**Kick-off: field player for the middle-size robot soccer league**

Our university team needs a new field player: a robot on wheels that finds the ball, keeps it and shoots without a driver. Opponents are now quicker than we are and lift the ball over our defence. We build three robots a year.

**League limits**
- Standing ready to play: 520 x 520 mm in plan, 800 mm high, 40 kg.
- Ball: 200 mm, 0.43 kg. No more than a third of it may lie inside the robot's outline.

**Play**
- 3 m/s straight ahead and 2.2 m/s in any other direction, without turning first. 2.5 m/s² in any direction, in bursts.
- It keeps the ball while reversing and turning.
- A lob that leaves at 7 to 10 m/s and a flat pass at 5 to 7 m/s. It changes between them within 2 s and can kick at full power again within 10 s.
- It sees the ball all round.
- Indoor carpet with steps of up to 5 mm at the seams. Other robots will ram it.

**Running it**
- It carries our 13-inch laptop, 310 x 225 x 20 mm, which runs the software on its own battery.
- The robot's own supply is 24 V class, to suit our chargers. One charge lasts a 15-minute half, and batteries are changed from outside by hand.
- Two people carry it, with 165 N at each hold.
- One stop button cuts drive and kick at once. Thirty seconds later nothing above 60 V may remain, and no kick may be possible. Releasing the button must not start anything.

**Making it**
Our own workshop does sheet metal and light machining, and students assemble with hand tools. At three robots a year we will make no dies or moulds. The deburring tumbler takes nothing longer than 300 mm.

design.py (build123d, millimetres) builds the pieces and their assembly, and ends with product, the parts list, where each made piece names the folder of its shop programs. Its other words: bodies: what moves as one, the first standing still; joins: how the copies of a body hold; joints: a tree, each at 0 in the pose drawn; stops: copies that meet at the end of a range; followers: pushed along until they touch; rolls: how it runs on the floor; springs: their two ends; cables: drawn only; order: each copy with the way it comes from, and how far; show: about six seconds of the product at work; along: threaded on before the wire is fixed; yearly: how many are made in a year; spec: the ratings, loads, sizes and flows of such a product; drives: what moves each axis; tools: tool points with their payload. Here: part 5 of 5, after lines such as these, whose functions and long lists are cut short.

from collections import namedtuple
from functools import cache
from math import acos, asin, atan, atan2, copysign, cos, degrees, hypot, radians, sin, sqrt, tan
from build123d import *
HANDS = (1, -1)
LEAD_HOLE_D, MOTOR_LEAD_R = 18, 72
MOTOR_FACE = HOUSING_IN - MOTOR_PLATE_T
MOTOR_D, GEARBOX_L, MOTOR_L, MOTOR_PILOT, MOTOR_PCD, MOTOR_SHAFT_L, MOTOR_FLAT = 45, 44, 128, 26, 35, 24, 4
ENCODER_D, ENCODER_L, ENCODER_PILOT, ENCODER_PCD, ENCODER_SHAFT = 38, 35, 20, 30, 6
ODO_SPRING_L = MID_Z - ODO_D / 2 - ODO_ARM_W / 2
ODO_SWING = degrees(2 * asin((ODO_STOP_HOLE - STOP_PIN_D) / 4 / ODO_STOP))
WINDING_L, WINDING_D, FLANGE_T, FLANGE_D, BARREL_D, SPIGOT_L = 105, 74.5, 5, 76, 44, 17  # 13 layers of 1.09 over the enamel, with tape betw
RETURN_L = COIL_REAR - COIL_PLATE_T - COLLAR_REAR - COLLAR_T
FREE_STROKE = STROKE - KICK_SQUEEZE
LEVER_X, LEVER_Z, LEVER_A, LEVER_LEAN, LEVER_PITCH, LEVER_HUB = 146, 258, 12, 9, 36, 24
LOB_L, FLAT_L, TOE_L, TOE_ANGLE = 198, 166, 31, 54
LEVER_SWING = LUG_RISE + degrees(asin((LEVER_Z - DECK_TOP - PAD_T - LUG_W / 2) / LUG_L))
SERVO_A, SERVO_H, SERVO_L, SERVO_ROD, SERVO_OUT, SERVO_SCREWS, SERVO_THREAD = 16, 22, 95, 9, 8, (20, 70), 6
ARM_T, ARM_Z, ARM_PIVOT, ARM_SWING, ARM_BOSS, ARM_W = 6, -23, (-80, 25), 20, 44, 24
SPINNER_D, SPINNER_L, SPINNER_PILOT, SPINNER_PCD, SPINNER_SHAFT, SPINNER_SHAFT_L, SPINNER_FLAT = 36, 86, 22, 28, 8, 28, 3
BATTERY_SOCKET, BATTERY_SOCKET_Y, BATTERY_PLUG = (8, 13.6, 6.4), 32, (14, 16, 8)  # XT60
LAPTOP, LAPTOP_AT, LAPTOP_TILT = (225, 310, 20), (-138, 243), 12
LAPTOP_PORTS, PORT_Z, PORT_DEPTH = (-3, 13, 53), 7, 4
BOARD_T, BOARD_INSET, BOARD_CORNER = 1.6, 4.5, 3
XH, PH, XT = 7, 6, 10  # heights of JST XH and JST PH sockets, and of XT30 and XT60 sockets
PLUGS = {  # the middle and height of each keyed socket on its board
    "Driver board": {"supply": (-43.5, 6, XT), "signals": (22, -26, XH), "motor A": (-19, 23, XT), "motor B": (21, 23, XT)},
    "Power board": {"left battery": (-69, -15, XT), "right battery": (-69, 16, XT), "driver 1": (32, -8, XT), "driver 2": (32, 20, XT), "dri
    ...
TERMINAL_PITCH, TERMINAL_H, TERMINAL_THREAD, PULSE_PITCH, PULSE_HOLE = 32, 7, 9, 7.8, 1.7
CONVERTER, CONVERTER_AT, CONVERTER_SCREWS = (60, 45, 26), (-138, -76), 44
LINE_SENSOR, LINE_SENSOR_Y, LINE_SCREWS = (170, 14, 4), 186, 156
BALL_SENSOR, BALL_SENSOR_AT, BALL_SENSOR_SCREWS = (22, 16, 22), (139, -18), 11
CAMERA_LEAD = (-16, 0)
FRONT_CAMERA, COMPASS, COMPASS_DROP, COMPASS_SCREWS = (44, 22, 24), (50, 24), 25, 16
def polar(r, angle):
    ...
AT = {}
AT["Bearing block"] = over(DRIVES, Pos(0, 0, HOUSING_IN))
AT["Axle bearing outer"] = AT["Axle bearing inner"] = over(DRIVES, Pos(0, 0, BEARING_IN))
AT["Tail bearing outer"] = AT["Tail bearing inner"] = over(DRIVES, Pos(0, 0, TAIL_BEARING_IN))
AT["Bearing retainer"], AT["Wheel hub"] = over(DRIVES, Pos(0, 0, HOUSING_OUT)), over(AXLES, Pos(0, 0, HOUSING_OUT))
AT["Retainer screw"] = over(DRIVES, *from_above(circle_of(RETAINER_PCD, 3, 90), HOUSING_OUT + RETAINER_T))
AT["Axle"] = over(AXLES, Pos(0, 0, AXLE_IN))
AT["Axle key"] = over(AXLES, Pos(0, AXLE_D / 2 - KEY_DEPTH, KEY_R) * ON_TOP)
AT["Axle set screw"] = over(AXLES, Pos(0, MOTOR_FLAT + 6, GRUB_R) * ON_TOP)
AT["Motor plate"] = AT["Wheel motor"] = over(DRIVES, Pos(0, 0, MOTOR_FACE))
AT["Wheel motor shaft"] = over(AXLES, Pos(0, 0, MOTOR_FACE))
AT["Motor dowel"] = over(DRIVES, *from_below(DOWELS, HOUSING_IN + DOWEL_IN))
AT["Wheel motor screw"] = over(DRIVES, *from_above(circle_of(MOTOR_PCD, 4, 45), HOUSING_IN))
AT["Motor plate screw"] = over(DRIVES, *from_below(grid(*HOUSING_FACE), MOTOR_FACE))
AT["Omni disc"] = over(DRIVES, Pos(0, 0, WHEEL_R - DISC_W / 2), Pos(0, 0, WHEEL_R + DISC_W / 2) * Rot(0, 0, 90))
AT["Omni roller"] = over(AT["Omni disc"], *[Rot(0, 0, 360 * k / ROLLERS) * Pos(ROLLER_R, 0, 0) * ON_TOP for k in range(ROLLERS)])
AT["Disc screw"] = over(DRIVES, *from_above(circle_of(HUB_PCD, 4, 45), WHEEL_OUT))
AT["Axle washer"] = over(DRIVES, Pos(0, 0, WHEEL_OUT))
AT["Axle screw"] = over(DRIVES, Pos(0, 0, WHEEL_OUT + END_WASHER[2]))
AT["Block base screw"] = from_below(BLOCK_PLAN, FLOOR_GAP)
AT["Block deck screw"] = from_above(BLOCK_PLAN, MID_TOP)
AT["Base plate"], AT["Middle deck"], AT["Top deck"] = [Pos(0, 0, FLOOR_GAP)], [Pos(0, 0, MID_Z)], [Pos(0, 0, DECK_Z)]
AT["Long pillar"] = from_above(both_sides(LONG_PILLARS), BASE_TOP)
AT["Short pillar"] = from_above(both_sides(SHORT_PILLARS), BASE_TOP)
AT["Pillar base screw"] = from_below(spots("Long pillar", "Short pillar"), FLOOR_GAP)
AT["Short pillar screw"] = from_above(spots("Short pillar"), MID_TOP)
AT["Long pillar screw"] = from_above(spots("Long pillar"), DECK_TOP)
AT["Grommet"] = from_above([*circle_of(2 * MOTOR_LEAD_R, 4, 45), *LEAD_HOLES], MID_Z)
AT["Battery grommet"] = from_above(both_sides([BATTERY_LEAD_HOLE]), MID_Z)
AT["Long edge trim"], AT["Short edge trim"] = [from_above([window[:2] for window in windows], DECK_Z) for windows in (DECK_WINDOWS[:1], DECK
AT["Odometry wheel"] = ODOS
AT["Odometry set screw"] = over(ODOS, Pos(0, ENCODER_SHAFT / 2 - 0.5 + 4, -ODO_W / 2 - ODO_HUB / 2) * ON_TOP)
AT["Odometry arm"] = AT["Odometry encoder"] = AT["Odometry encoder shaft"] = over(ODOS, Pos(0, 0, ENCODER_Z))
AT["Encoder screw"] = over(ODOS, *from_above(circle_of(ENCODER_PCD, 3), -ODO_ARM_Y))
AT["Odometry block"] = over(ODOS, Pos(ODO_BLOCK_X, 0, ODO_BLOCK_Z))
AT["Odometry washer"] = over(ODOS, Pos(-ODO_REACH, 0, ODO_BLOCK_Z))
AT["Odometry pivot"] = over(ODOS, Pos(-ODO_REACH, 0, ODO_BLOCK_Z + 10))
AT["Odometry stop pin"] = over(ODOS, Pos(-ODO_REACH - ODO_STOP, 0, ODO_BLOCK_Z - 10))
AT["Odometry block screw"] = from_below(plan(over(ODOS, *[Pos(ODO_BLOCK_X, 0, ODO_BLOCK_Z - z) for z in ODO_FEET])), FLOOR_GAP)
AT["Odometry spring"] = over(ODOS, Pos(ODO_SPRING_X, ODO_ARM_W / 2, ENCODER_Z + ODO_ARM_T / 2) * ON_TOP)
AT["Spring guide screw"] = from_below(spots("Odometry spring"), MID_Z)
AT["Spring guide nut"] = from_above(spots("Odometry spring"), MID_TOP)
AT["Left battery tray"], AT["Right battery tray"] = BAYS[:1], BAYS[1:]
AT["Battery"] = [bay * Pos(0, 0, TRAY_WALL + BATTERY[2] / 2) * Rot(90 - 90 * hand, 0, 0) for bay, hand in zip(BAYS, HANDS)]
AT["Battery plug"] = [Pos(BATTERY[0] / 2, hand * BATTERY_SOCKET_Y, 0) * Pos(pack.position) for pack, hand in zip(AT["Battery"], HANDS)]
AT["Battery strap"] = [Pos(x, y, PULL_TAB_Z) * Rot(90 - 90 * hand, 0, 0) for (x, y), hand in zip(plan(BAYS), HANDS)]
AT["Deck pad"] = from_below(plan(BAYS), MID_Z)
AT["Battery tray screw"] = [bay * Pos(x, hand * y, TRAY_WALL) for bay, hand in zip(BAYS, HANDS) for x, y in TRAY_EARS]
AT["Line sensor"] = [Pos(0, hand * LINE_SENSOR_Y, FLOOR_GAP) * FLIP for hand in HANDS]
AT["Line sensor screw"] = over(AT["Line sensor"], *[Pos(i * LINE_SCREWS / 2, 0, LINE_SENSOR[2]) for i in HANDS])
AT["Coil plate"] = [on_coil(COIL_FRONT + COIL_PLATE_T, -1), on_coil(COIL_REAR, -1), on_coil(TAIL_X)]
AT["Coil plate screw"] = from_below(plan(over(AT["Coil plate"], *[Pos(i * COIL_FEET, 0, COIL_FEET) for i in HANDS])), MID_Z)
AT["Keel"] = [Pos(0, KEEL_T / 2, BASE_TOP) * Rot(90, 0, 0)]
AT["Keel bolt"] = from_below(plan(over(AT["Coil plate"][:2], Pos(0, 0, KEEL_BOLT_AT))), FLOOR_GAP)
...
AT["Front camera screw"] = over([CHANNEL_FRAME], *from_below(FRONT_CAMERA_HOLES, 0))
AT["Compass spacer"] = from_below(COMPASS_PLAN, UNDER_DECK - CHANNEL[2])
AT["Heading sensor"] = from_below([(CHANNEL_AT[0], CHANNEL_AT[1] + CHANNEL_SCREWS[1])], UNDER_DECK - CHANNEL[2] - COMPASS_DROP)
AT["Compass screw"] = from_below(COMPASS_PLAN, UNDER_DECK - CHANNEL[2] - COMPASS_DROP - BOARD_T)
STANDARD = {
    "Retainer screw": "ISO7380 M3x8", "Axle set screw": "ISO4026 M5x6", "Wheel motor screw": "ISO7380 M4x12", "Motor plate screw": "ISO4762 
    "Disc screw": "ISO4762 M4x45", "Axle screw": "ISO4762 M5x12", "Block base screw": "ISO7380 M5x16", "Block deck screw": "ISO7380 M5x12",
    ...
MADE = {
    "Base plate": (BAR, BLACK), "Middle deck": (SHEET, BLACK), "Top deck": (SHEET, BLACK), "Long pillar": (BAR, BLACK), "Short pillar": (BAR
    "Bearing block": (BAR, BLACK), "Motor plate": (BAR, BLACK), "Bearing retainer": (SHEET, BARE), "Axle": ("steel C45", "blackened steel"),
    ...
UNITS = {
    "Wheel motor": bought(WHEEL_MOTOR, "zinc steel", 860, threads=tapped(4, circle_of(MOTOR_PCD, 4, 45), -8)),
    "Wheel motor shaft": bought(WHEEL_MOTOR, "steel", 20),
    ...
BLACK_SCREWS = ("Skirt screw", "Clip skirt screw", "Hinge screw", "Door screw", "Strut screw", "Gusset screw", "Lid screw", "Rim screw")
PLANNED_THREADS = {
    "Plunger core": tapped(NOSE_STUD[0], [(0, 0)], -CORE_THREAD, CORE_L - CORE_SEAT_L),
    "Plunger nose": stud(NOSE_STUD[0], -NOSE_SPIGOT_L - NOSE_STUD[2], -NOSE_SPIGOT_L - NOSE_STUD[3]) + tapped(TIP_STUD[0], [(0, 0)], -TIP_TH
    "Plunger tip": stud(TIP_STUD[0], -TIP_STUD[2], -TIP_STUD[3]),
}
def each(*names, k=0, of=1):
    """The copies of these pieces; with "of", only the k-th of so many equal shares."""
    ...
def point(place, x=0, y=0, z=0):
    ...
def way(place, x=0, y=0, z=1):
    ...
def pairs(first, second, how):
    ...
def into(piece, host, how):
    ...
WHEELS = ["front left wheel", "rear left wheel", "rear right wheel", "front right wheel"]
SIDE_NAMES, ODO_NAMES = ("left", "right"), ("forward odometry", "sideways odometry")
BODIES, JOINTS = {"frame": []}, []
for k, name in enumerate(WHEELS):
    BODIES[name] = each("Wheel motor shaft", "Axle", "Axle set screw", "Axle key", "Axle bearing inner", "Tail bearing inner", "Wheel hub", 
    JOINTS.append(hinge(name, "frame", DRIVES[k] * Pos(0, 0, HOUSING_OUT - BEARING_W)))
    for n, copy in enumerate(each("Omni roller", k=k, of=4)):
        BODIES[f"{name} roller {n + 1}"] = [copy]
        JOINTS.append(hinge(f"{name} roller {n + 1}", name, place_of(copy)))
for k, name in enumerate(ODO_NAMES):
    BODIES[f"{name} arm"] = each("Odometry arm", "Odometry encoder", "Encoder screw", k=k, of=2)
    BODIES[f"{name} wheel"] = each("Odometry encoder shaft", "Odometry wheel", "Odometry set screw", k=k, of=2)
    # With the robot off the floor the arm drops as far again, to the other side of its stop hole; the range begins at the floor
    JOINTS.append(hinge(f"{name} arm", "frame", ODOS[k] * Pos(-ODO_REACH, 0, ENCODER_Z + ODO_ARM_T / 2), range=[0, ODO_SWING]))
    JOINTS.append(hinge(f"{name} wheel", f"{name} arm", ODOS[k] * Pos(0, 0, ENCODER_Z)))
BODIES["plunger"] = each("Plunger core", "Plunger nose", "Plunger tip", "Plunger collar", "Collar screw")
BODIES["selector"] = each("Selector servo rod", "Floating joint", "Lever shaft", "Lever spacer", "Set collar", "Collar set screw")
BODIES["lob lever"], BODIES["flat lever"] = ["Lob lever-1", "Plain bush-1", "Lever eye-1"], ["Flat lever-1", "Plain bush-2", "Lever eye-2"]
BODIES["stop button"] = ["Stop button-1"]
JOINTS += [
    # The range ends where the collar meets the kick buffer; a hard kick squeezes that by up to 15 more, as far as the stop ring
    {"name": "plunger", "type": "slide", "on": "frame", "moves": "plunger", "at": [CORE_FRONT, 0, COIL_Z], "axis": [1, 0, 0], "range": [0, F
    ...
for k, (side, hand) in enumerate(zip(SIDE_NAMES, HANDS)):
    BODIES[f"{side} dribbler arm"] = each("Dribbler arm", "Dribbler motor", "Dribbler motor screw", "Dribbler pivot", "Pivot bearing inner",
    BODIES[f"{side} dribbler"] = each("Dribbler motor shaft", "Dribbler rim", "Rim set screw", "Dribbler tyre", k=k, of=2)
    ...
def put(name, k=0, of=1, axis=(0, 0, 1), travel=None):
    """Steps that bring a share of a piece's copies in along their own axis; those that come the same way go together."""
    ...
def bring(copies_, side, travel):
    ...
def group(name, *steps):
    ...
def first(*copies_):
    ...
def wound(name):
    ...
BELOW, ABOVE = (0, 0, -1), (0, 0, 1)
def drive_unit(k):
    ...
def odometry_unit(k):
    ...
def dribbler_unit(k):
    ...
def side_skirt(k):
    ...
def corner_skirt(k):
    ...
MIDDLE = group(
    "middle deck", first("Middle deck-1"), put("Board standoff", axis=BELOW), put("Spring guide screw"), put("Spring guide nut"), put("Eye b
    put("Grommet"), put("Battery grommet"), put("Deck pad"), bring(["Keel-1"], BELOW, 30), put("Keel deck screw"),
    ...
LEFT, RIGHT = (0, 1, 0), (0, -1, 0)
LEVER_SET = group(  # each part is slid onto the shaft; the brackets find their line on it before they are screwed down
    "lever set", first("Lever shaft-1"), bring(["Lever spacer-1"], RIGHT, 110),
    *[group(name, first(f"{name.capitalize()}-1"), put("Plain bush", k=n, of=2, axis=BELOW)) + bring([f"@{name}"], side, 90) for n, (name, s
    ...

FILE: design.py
MOUTH = [
    put("Lever rest"), put("Rest screw"), put("Lever pad"), put("Anchor eye"), put("Anchor nut"),
    LEVER_SET, bring(["@lever set"], ABOVE, 250), put("Lever bracket screw"), put("Lever eye"), bring(each("Lever spring"), BELOW, 40),
    dribbler_unit(0), dribbler_unit(1), put("Hanger screw"),
    put("Servo seat", travel=40), bring(each("Selector servo", "Selector servo rod"), LEFT, 140), put("Servo screw"),
]
TOP = group(
    "top deck", first("Top deck-1"), wound("Long edge trim"), wound("Short edge trim"), put("Controller standoff", axis=BELOW), put("Strut foot", travel=50), put("Foot screw"), put("Menu button"), put("Menu button nut"),
    put("Start button"), put("Start button nut"), put("Main switch"), put("Display"), put("Display screw"), *MOUTH, put("Controller board"), put("Controller screw"),
    bring(each("Skirt block", k=1, of=2), BELOW, 220), put("High block screw"),
)
LAPTOP_BAY = group(
    "laptop bay", first("Laptop tray-1"), put("Short tray leg"), put("Long tray leg"), put("Tray screw"), put("Laptop"), wound("Laptop strap"),
)
HEAD = group(
    "head", first("Camera deck-1"), put("Adjusting nut"), put("Camera grommet"),
    group("channel", first("Sensor channel-1"), put("Front camera", travel=40), put("Front camera screw"), put("Compass spacer"), put("Heading sensor"), put("Compass screw")),
    bring(["@channel"], BELOW, 60), put("Channel screw"), put("Adjusting bush", travel=190),
    group("camera", first("Camera holder-1"), put("Camera"), put("Camera screw")), bring(["@camera"], ABOVE, 190), put("Adjusting screw"),
    group("optics", first("Mirror-1"), put("Mirror needle"), put("Clear tube", axis=BELOW, travel=80), put("Tube mount", axis=BELOW), put("Tube screw")),
    bring(["@optics"], ABOVE, 120), put("Lens screw"),
    group("cage", first("Cage tube-1"), put("Cage ring", axis=BELOW)), bring(["@cage"], ABOVE, 190), put("Cage foot screw"),
)
CROWN = group("crown", first("Top plate-1"), put("Rim arc", axis=BELOW), put("Rim screw"))
STOP_STRUT_GROUP = group(
    "stop strut", first("Stop strut-1"), put("Stop bracket", axis=BELOW, travel=45), put("Stop bracket screw"),
    bring(each("Stop switch", "Stop button"), way(STOP), 70), put("Stop switch nut", travel=45),
)
ORDER = [step for part in (
    first("Base plate-1"), *[drive_unit(k) for k in range(4)], put("Block base screw"), odometry_unit(0), odometry_unit(1), put("Odometry block screw"),
    put("Left battery tray", axis=(0, 1, 0), travel=130), put("Right battery tray", axis=(0, -1, 0), travel=130), put("Battery tray screw"),
    put("Line sensor"), put("Line sensor screw"), bring(each("Skirt block", k=0, of=2), ABOVE, 90), put("Low block screw"),
    put("Short pillar", travel=90), put("Long pillar", travel=90), put("Pillar base screw"), put("Odometry spring", travel=70),
    MIDDLE, bring(["@middle deck"], ABOVE, 170), put("Block deck screw"), put("Short pillar screw"), put("Keel base screw"), put("Keel bolt"),
    *[group(f"pack {k + 1}", first(f"Battery-{k + 1}"), wound("Battery strap")[k : k + 1], put("Battery plug", k=k, of=2, axis=(1, 0, 0)))
      + bring([f"@pack {k + 1}"], (0, hand, 0), 130) for k, hand in enumerate(HANDS)],
    TOP, bring(["@top deck"], ABOVE, 210), put("Long pillar screw"), put("Lever pillar screw"),
    [{"put": [copy], "path": [[-15, 0, 0], [0, hand * 180, 0]]} for copy, hand in zip(each("Dribbler spring"), HANDS)],
    LAPTOP_BAY, bring(["@laptop bay"], ABOVE, 100), put("Tray leg screw"),
    put("Strut", travel=60), STOP_STRUT_GROUP, bring(["@stop strut"], way(STOP), 60), put("Strut screw"), put("Cable clip"),
    HEAD, bring(["@head"], ABOVE, 80), put("Gusset screw"),
    CROWN, bring(["@crown"], ABOVE, 120), put("Cage head screw"), put("Lid ring"), put("Lid"), put("Lid screw"),
    put("Rear skirt", axis=BELOW, travel=60), side_skirt(0), side_skirt(1), corner_skirt(0), corner_skirt(1), put("Skirt screw"), put("Keeper screw"),
    put("Wide skirt clip", axis=BELOW), put("Narrow skirt clip", axis=BELOW), put("Clip skirt screw"), put("Clip deck screw"),
    put("Handle", axis=BELOW, travel=90), put("Handle screw"), put("Cover tape"), put("Cover panel", axis=BELOW, travel=150), put("Cover strip"),
) for step in part]


# Cables
def end(name, k, at, out, body="frame"):
    """Where a cable leaves the k-th copy of a piece, and which way."""
    return body, point(AT[name][k], *at), way(AT[name][k], *out)


def plug(board, name, k=0, pin=0):
    x, y, high = PLUGS[board][name]
    return end(board, k, (x + pin, y, BOARD_T + high), ABOVE)


def control(name, pin=0):
    return plug("Controller board", name, 0, pin)


def pulse_pad(hand):
    x, y, high = PLUGS["Capacitor board"]["pulse"]
    return end("Capacitor board", 0, (x, y + hand * PULSE_PITCH / 2, BOARD_T + high), ABOVE)


def motor_lead(k, r):
    return end("Wheel motor", k, (0, MOTOR_D / 2 - 0.5, r - MOTOR_FACE), (0, 1, 0))


def laptop_port(hand, n):
    return end("Laptop", 0, (LAPTOP_PORTS[n], hand * (LAPTOP[1] / 2 - PORT_DEPTH), PORT_Z), (0, hand, 0))


def lead(d, colour, start, finish, via):
    points = [Vector(p) for p in (start[1], *via, finish[1])]
    ways = [(c - a).normalized() for a, c in zip(points, points[2:])]
    middle = [["frame", list(p), [round(v, 3) for v in w]] for p, w in zip(via, ways)]
    return {"d": d, "finish": f"{colour} rubber", "through": [list(start), *middle, [finish[0], finish[1], [-v for v in finish[2]]]]}


POWER_R, SIGNAL_R = MOTOR_LEAD_R + 4, MOTOR_LEAD_R - 4
DRIBBLER_LEAD, ENCODER_LEAD = [(-SPINNER_D / 2 + 3, 0, z - SPINNER_L) for z in (12, 4)]
PLUG_LEAD = (BATTERY_PLUG[0] - 4, 0, BATTERY_PLUG[2] / 2)  # its slack lets the pack slide out of the door until the plug can be pulled

# Rails. Each lead is a cable with all its cores, but for the capacitor's and the coil's, which are single.
#   22.2 V left: a pack, an XT60 lead of 2.5 mm2, a 30 A fuse and a 30 A changeover relay feed drivers 1 and 3; 28 A at most, as each bridge limits its motor to 7 A.
#   22.2 V right: the other pack, by a fuse and a relay of its own, feeds driver 2 and the step-up converter; 16 A at most.
#   Each driver's XT30 lead has a 15 A fuse, the converter's 3 A. The converter's lead passes the capacitor board, which dumps the charge when it goes dead.
#   22.2 V logic, 2 A fuse, from either pack by diodes: through the main switch to the controller board, and on through the stop and start buttons to the
#   relays' coils and the 12 V regulator. The stop button drops the relays; only the start button brings them back.
#   A dropped relay lays a 3.9 ohm 50 W resistor on the power board across its rail, which brakes the wheels through their motors.
#   380 V, 55 A for 16 ms: converter to firing board to capacitor, by an 8 A fuse; the firing board's MOSFETs switch the solenoid coil.
#   5 V, 2 A: a regulator on the controller board, for encoders, sensors and display.
#   12 V, 0.5 A: a regulator on the controller board, for the selector servo and the firing board's opto-coupler; so the stop button disarms the kicker too.
#   Driver 1: front left wheel, left dribbler. Driver 2: both rear wheels. Driver 3: front right wheel, right dribbler.
#   Encoders, rangers, line sensors, ball sensor, heading sensor, display and buttons each have a socket on the controller board.
#   The laptop runs on its own battery; its USB leads reach both cameras and the controller, whose VUSB link is cut, so that the two 5 V supplies stay apart.
CABLES = [
    lead(6, "red", end("Battery plug", 0, PLUG_LEAD, ABOVE), plug("Power board", "left battery"), [(109, 193, 90), (103, 192, 117), (82, 182, 123)]),
    lead(6, "red", end("Battery plug", 1, PLUG_LEAD, ABOVE), plug("Power board", "right battery"), [(101, -193, 81), (109, -157, 113), (112, -129, 128), (103, -71, 139), (78, -26, 96), (75, 78, 108), (72, 120, 129)]),
    lead(4.5, "red", plug("Power board", "driver 1"), plug("Driver board", "supply", 0), [(-10, 126, 125)]),
    lead(4.5, "red", plug("Power board", "driver 2"), plug("Driver board", "supply", 1), [(-57, 144, 125)]),
    lead(4.5, "red", plug("Power board", "driver 3"), plug("Driver board", "supply", 2), [(-25, 142, 126), (-4, 62, 106), (0, 2, 94), (4, -131, 125)]),
    lead(3, "red", plug("Power board", "converter"), plug("Capacitor board", "supply"), [(-61, 118, 123), (-107, 61, 105), (-109, -14, 101), (-111, -52, 141), (-112, -92, 210), (-86, -101, 216)]),
    lead(3, "red", plug("Capacitor board", "converter"), end("Step-up converter", 0, (-25, 0, CONVERTER[2]), ABOVE), [(-90, -99, 214), (-125, -88, 188)]),
    lead(3, "red", plug("Power board", "logic"), control("supply"), [(-58, 147, 157), (-27, 79, 261)]),
    lead(3, "black", plug("Power board", "main switch"), end("Main switch", 0, (0, 0, -17), BELOW), [(-99, 58, 101), (-178, 47, 169)]),
    lead(3, "black", plug("Power board", "start"), end("Start button", 0, (2.5, 0, -21), BELOW), [(-88, 125, 119), (-165, 29, 182), (-181, -3, 196)]),
    lead(3, "grey", plug("Power board", "stop"), end("Stop switch", 0, (4, 0, -36), BELOW), [(-62, 115, 133), (-80, -68, 228), (-91, -157, 250), (-143, -170, 278), (-150, -159, 308), (-87, -93, 505), (-66, -75, 532), (-40, -62, 522)]),
    lead(4, "black", motor_lead(0, POWER_R), plug("Driver board", "motor A", 0), [(31, 74, 119)]),
    lead(4, "black", motor_lead(1, POWER_R), plug("Driver board", "motor A", 1), [(-49, 66, 114)]),
    lead(4, "black", motor_lead(2, POWER_R), plug("Driver board", "motor B", 1), [(-41, 53, 98), (-39, 98, 121)]),
    lead(4, "black", motor_lead(3, POWER_R), plug("Driver board", "motor A", 2), [(23, -96, 141)]),
    # The dribbler motors' leads arch over to their drivers, with slack for the arms' whole swing
    lead(4, "black", end("Dribbler motor", 0, DRIBBLER_LEAD, (-1, 0, 0), "left dribbler arm"), plug("Driver board", "motor B", 0), [(120, 120, 160), (75, 115, 150)]),
    lead(4, "black", end("Dribbler motor", 1, DRIBBLER_LEAD, (-1, 0, 0), "right dribbler arm"), plug("Driver board", "motor B", 2), [(120, -120, 160), (80, -135, 150)]),
    lead(3.5, "orange", end("Step-up converter", 0, (25, 0, CONVERTER[2]), ABOVE), plug("Firing board", "charger"), [(-61, -64, 128), (15, -58, 131)]),
    lead(3.5, "orange", pulse_pad(1), plug("Firing board", "capacitor", pin=3.8), [(-11, -130, 212), (6, -134, 212), (28, -119, 196)]),
    lead(3.5, "black", pulse_pad(-1), plug("Firing board", "capacitor", pin=-3.8), [(-10, -133, 209), (4, -133, 207), (13, -128, 192)]),
    lead(3.5, "orange", end("Solenoid coil", 0, (0, WINDING_D / 2, WINDING_L - 8), (0, 1, 0)), plug("Firing board", "coil", pin=-5), [(81, -35, 195)]),
    lead(3.5, "orange", end("Solenoid coil", 0, (0, WINDING_D / 2, WINDING_L - 3), (0, 1, 0)), plug("Firing board", "coil", pin=5), [(94, -38, 192)]),
    lead(3, "grey", motor_lead(0, SIGNAL_R), control("wheel 1"), [(88, 57, 156), (78, 95, 240), (76, 83, 264)]),
    lead(3, "grey", motor_lead(1, SIGNAL_R), control("wheel 2"), [(-44, 48, 172), (19, 117, 262)]),
    lead(3, "grey", motor_lead(2, SIGNAL_R), control("wheel 3"), [(-13, -78, 173), (14, -90, 263)]),
    lead(3, "grey", motor_lead(3, SIGNAL_R), control("wheel 4"), [(55, -59, 126), (67, -92, 242), (69, -83, 264)]),
    lead(2.5, "grey", end("Dribbler motor", 0, ENCODER_LEAD, (-1, 0, 0), "left dribbler arm"), control("dribbler 1"), [(110, 105, 170), (90, 95, 245)]),
    lead(2.5, "grey", end("Dribbler motor", 1, ENCODER_LEAD, (-1, 0, 0), "right dribbler arm"), control("dribbler 2"), [(110, -105, 170), (90, -95, 245)]),
    lead(3, "grey", end("Odometry encoder", 0, (0, 8, -ENCODER_L), BELOW, "forward odometry arm"), control("odometry 1"), [(-107, 60, 99), (-17, 50, 166), (7, 101, 257)]),
    lead(3, "grey", end("Odometry encoder", 1, (-ENCODER_D / 2, 0, 6 - ENCODER_L), (-1, 0, 0), "sideways odometry arm"), control("odometry 2"), [(157, 67, 153), (87, 103, 229), (44, 70, 265)]),
    lead(3.5, "blue", plug("Driver board", "signals", 0), control("driver 1"), [(88, 71, 151), (94, 99, 226), (85, 69, 266)]),
    lead(3.5, "blue", plug("Driver board", "signals", 1), control("driver 2"), [(-13, 43, 159), (0, 96, 251)]),
    lead(3.5, "blue", plug("Driver board", "signals", 2), control("driver 3"), [(13, -129, 127), (16, -86, 244)]),
    lead(3, "blue", plug("Firing board", "signals"), control("firing"), [(3, -104, 229)]),
    lead(2.5, "black", end("Selector servo", 0, (-SERVO_A / 2, 0, -45), (-1, 0, 0)), control("servo"), [(105, 118, 239)]),
    lead(2.5, "purple", end("Ultrasonic ranger", 0, (0, -6, BOARD_T + 6), ABOVE), control("ranger 1"), [(2, 205, 144), (11, 227, 215), (13, 115, 228), (21, 61, 262)]),
    lead(2.5, "purple", end("Ultrasonic ranger", 1, (0, -6, BOARD_T + 6), ABOVE), control("ranger 2"), [(-1, -150, 154), (7, -93, 260)]),
    lead(2.5, "black", end("Line sensor", 0, (-55, LINE_SENSOR[1] / 2, 2.5), (0, 1, 0)), control("line 1"), [(-72, 129, 19), (-58, 88, 66), (-49, 55, 81), (-37, 38, 186), (-32, 47, 255)]),
    lead(2.5, "black", end("Line sensor", 1, (-55, -LINE_SENSOR[1] / 2, 2.5), (0, -1, 0)), control("line 2"), [(-49, -162, 12), (-40, -167, 26), (-35, -218, 78), (-4, -156, 108), (14, -99, 255)]),
    lead(2.5, "black", end("Ball sensor", 0, (0, -BALL_SENSOR[1] / 2, 12), (0, -1, 0)), control("ball"), [(124, -60, 112), (97, -103, 228)]),
    lead(2.5, "black", end("Display", 0, (0, 0, 0), BELOW), control("display"), [(-107, -77, 229)]),
    lead(2, "black", end("Menu button", 0, (2.5, 0, -21), BELOW), control("buttons", -5), [(-50, -18, 259)]),
    lead(2, "black", end("Menu button", 1, (2.5, 0, -21), BELOW), control("buttons"), [(-53, -10, 257)]),
    lead(2, "black", end("Menu button", 2, (2.5, 0, -21), BELOW), control("buttons", 5), [(-69, 10, 248)]),
    lead(2.5, "black", end("Heading sensor", 0, (-COMPASS[0] / 2, 0, BOARD_T / 2), (-1, 0, 0)), control("heading"), [(-40, -70, 526), (-86, -86, 510), (-115, -110, 439), (-153, -159, 287), (-100, -164, 248), (-38, -107, 262)]),
    lead(3.5, "black", end("Controller board", 0, (-31, 0, BOARD_T + XH), (-1, 0, 0)), laptop_port(-1, 0), [(-23, -146, 240), (-28, -166, 258)]),
    lead(4, "black", end("Camera", 0, (*CAMERA_LEAD, 0), BELOW), laptop_port(1, 0), [(-17, 8, 580), (-44, 61, 584), (-71, 78, 550), (-152, 165, 287), (-124, 166, 262)]),
    lead(3.5, "black", end("Front camera", 0, (FRONT_CAMERA[0] / 2, 0, 16), (1, 0, 0)), laptop_port(1, 1), [(-53, 26, 585), (-68, 59, 575), (-141, 136, 360), (-155, 159, 291), (-93, 164, 278)]),
]


product = {
    "name": "Middle-size soccer robot",
    "yearly": 3,
    "pieces": {
        **{name: {"folder": name.lower().replace(" ", "_"), "material": material, "finish": finish, **({"threads": PLANNED_THREADS[name]} if name in PLANNED_THREADS else {})}
           for name, (material, finish) in MADE.items()},
        **UNITS,
        **{name: {"bought": code, **({"finish": "blackened steel"} if name in BLACK_SCREWS else {})} for name, code in STANDARD.items()},
    },
    "bodies": BODIES,
    "joins": [
        *pairs("Axle bearing inner", "Axle", "press"), *pairs("Tail bearing inner", "Axle", "press"),
        *[[copy, f"{host}-{n // 2 + 1}", "press"] for name, host in (("Motor dowel", "Bearing block"), ("Pivot bearing outer", "Dribbler hanger")) for n, copy in enumerate(each(name))],
        *pairs("Odometry stop pin", "Odometry block", "press"), *pairs("Dribbler stop pin", "Dribbler hanger", "press"),
        *pairs("Dribbler tyre", "Dribbler rim", "press"),  # stretched on, and rolled off to reach the set screw
        *[[bush, host, "press"] for bush, host in zip(each("Plain bush"), each("Lob lever", "Flat lever"))],
        *pairs("Swivel bearing", "Lever bracket", "press"), *pairs("Park pin", "Lever bracket", "press"),
        *into("Board standoff", "Middle deck", "press"), *into("Controller standoff", "Top deck", "press"), *into("Adjusting nut", "Camera deck", "press"),
        ["Stop ring-1", "Bobbin-1", "press"], ["Kick buffer-1", "Coil plate-2", "glue"], ["Tail buffer-1", "Coil plate-3", "glue"], ["Lever pad-1", "Top deck-1", "glue"],
        ["Solenoid coil-1", "Bobbin-1", "linked"],
        *into("Grommet", "Middle deck", "press"), *into("Battery grommet", "Middle deck", "press"), *into("Camera grommet", "Camera deck", "press"),
        *into("Long edge trim", "Top deck", "press"), *into("Short edge trim", "Top deck", "press"),
        *into("Deck pad", "Middle deck", "glue"), *pairs("Door pad", "Battery door", "glue"),
        *pairs("Battery plug", "Battery", "press"),  # its sprung pins grip in the pack's socket
        ["Battery-1", "Left battery tray-1", "rests"], ["Battery-2", "Right battery tray-1", "rests"],  # the pads under the deck and on the door press each pack into its tray
        *[[clip, host, "glue"] for clip, host in zip(each("Cable clip"), ("Strut-2", "Strut-2", "Stop strut-1", "Stop strut-1"))],
        ["Laptop strap-1", "Laptop-1", "tie"], ["Laptop strap-1", "Laptop tray-1", "tie"], *pairs("Battery strap", "Battery", "tie"),
        *[[tape, host, "glue"] for tape, host in zip(each("Cover tape"), ("Strut-1", "Strut-2", "Stop strut-1", "Strut-3"))],
        # One half of each tape is glued to the panels; they pull off at the hooks and loops, which are drawn as one with it
        *[[tape, f"Cover panel-{(k + n) % 4 + 1}", "glue"] for k, tape in enumerate(each("Cover tape")) for n in (0, 1)], *pairs("Cover strip", "Cover panel", "glue"),
        *into("Cage ring", "Cage tube", "glue"), ["Main switch-1", "Top deck-1", "snap"], ["Clear tube-1", "Mirror-1", "glue"], ["Mirror needle-1", "Mirror-1", "glue"],
        ["Clear tube-1", "Tube mount-1", "glue"],  # the four screws centre the mirror over the lens while the glue sets
    ],
    "joints": JOINTS,
    "stops": [
        {"joint": "plunger", "at": 0, "between": ["Plunger collar-1", "Tail buffer-1"]},
        {"joint": "plunger", "at": FREE_STROKE, "between": ["Plunger collar-1", "Kick buffer-1"]},
        {"joint": "selector", "at": 0, "between": ["Set collar-1", "Swivel bearing-1"]},
        {"joint": "selector", "at": LEVER_PITCH, "between": ["Set collar-2", "Lever bracket-2"]},
        *[{"joint": f"{name.lower()} lever", "at": at, "between": [f"{name} lever-1", stop]} for name in ("Lob", "Flat") for at, stop in ((0, "Lever rest-1"), (LEVER_SWING, "Lever pad-1"))],
        *[{"joint": f"{side} dribbler arm", "at": at, "between": each("Dribbler arm", "Dribbler stop pin", k=k, of=2)} for k, side in enumerate(SIDE_NAMES) for at in (0, ARM_SWING)],
        *[{"joint": f"{name} arm", "at": ODO_SWING, "between": each("Odometry arm", "Odometry stop pin", k=k, of=2)} for k, name in enumerate(ODO_NAMES)],
    ],
    "followers": [{"joint": f"{name.lower()} lever", "between": [f"{name} lever-1", "Plunger tip-1"], "toward": -1} for name in ("Lob", "Flat")],
    "springs": [
        {"copy": "Return spring-1", "from": ["plunger", point(AT["Return spring"][0])], "to": ["frame", point(AT["Return spring"][0], z=RETURN_L)]},
        *[{"copy": f"Odometry spring-{k + 1}", "from": [f"{name} arm", point(at)], "to": ["frame", point(at, z=ODO_SPRING_L)]} for k, (name, at) in enumerate(zip(ODO_NAMES, AT["Odometry spring"]))],
        *[{"copy": f"Dribbler spring-{k + 1}", "from": ["frame", point(at)], "to": [f"{side} dribbler arm", point(at, z=PULL_L)]}
          for k, (side, at) in enumerate(zip(SIDE_NAMES, AT["Dribbler spring"]))],
        *[{"copy": f"Lever spring-{k + 1}", "from": ["frame", point(at)], "to": [name, point(at, z=RECALL_L)]} for k, (name, at) in enumerate(zip(("lob lever", "flat lever"), AT["Lever spring"]))],
    ],
    "drives": [
        *[{"joint": name, "by": each("Wheel motor", "Wheel motor shaft", k=k, of=4), "rated": 1.2, "peak": 2.5, "speed": 2880} for k, name in enumerate(WHEELS)],
        *[{"joint": f"{side} dribbler", "by": each("Dribbler motor", "Dribbler motor shaft", k=k, of=2), "rated": 0.2, "peak": 0.6, "speed": 8400} for k, side in enumerate(SIDE_NAMES)],
        {"joint": "plunger", "by": ["Solenoid coil-1", "Plunger core-1"], "rated": 600, "peak": 1100, "speed": 6000},
        {"joint": "selector", "by": ["Selector servo-1", "Selector servo rod-1"], "rated": 12, "peak": 20, "speed": 25},  # moves only while the plunger is back, against friction alone
    ],
    "tools": [{"on": "Lob lever-1", "at": point(on_shaft(0) * Pos(*polar(LOB_L, LEVER_LEAN - 90)), *polar(TOE_L, -TOE_ANGLE)), "payload_kg": 0.43}],
    "rolls": {"along": [1, 0, 0], "wheels": [*[[name, *each("Omni roller", k=k, of=4)] for k, name in enumerate(WHEELS)], ["forward odometry wheel", "Odometry wheel-1"]]},
    "cables": CABLES,
    "order": ORDER,
    "show": [
        {"move": {"roll": 600}, "seconds": 1.5},
        {"move": {"left dribbler": 720, "right dribbler": 720, "left dribbler arm": 14, "right dribbler arm": 14}, "seconds": 1.2},
        {"move": {"plunger": FREE_STROKE}, "seconds": 0.4},
        {"move": {"plunger": 0, "left dribbler arm": 0, "right dribbler arm": 0}, "seconds": 0.6},
        {"move": {"selector": LEVER_PITCH}, "seconds": 1.5},
        {"move": {"plunger": FREE_STROKE}, "seconds": 0.4},
        {"move": {"plunger": 0}, "seconds": 0.6},
    ],
    "spec": {
        "grams": 35500,
        "size": [493, 488, 790],
        "volts": 24,  # the packs give 25.2 V charged and 22.2 V on average
        "loads": [{"on": copy, "newtons": 165, "way": [0, 0, 1]} for copy in each("Handle")],
    },
}
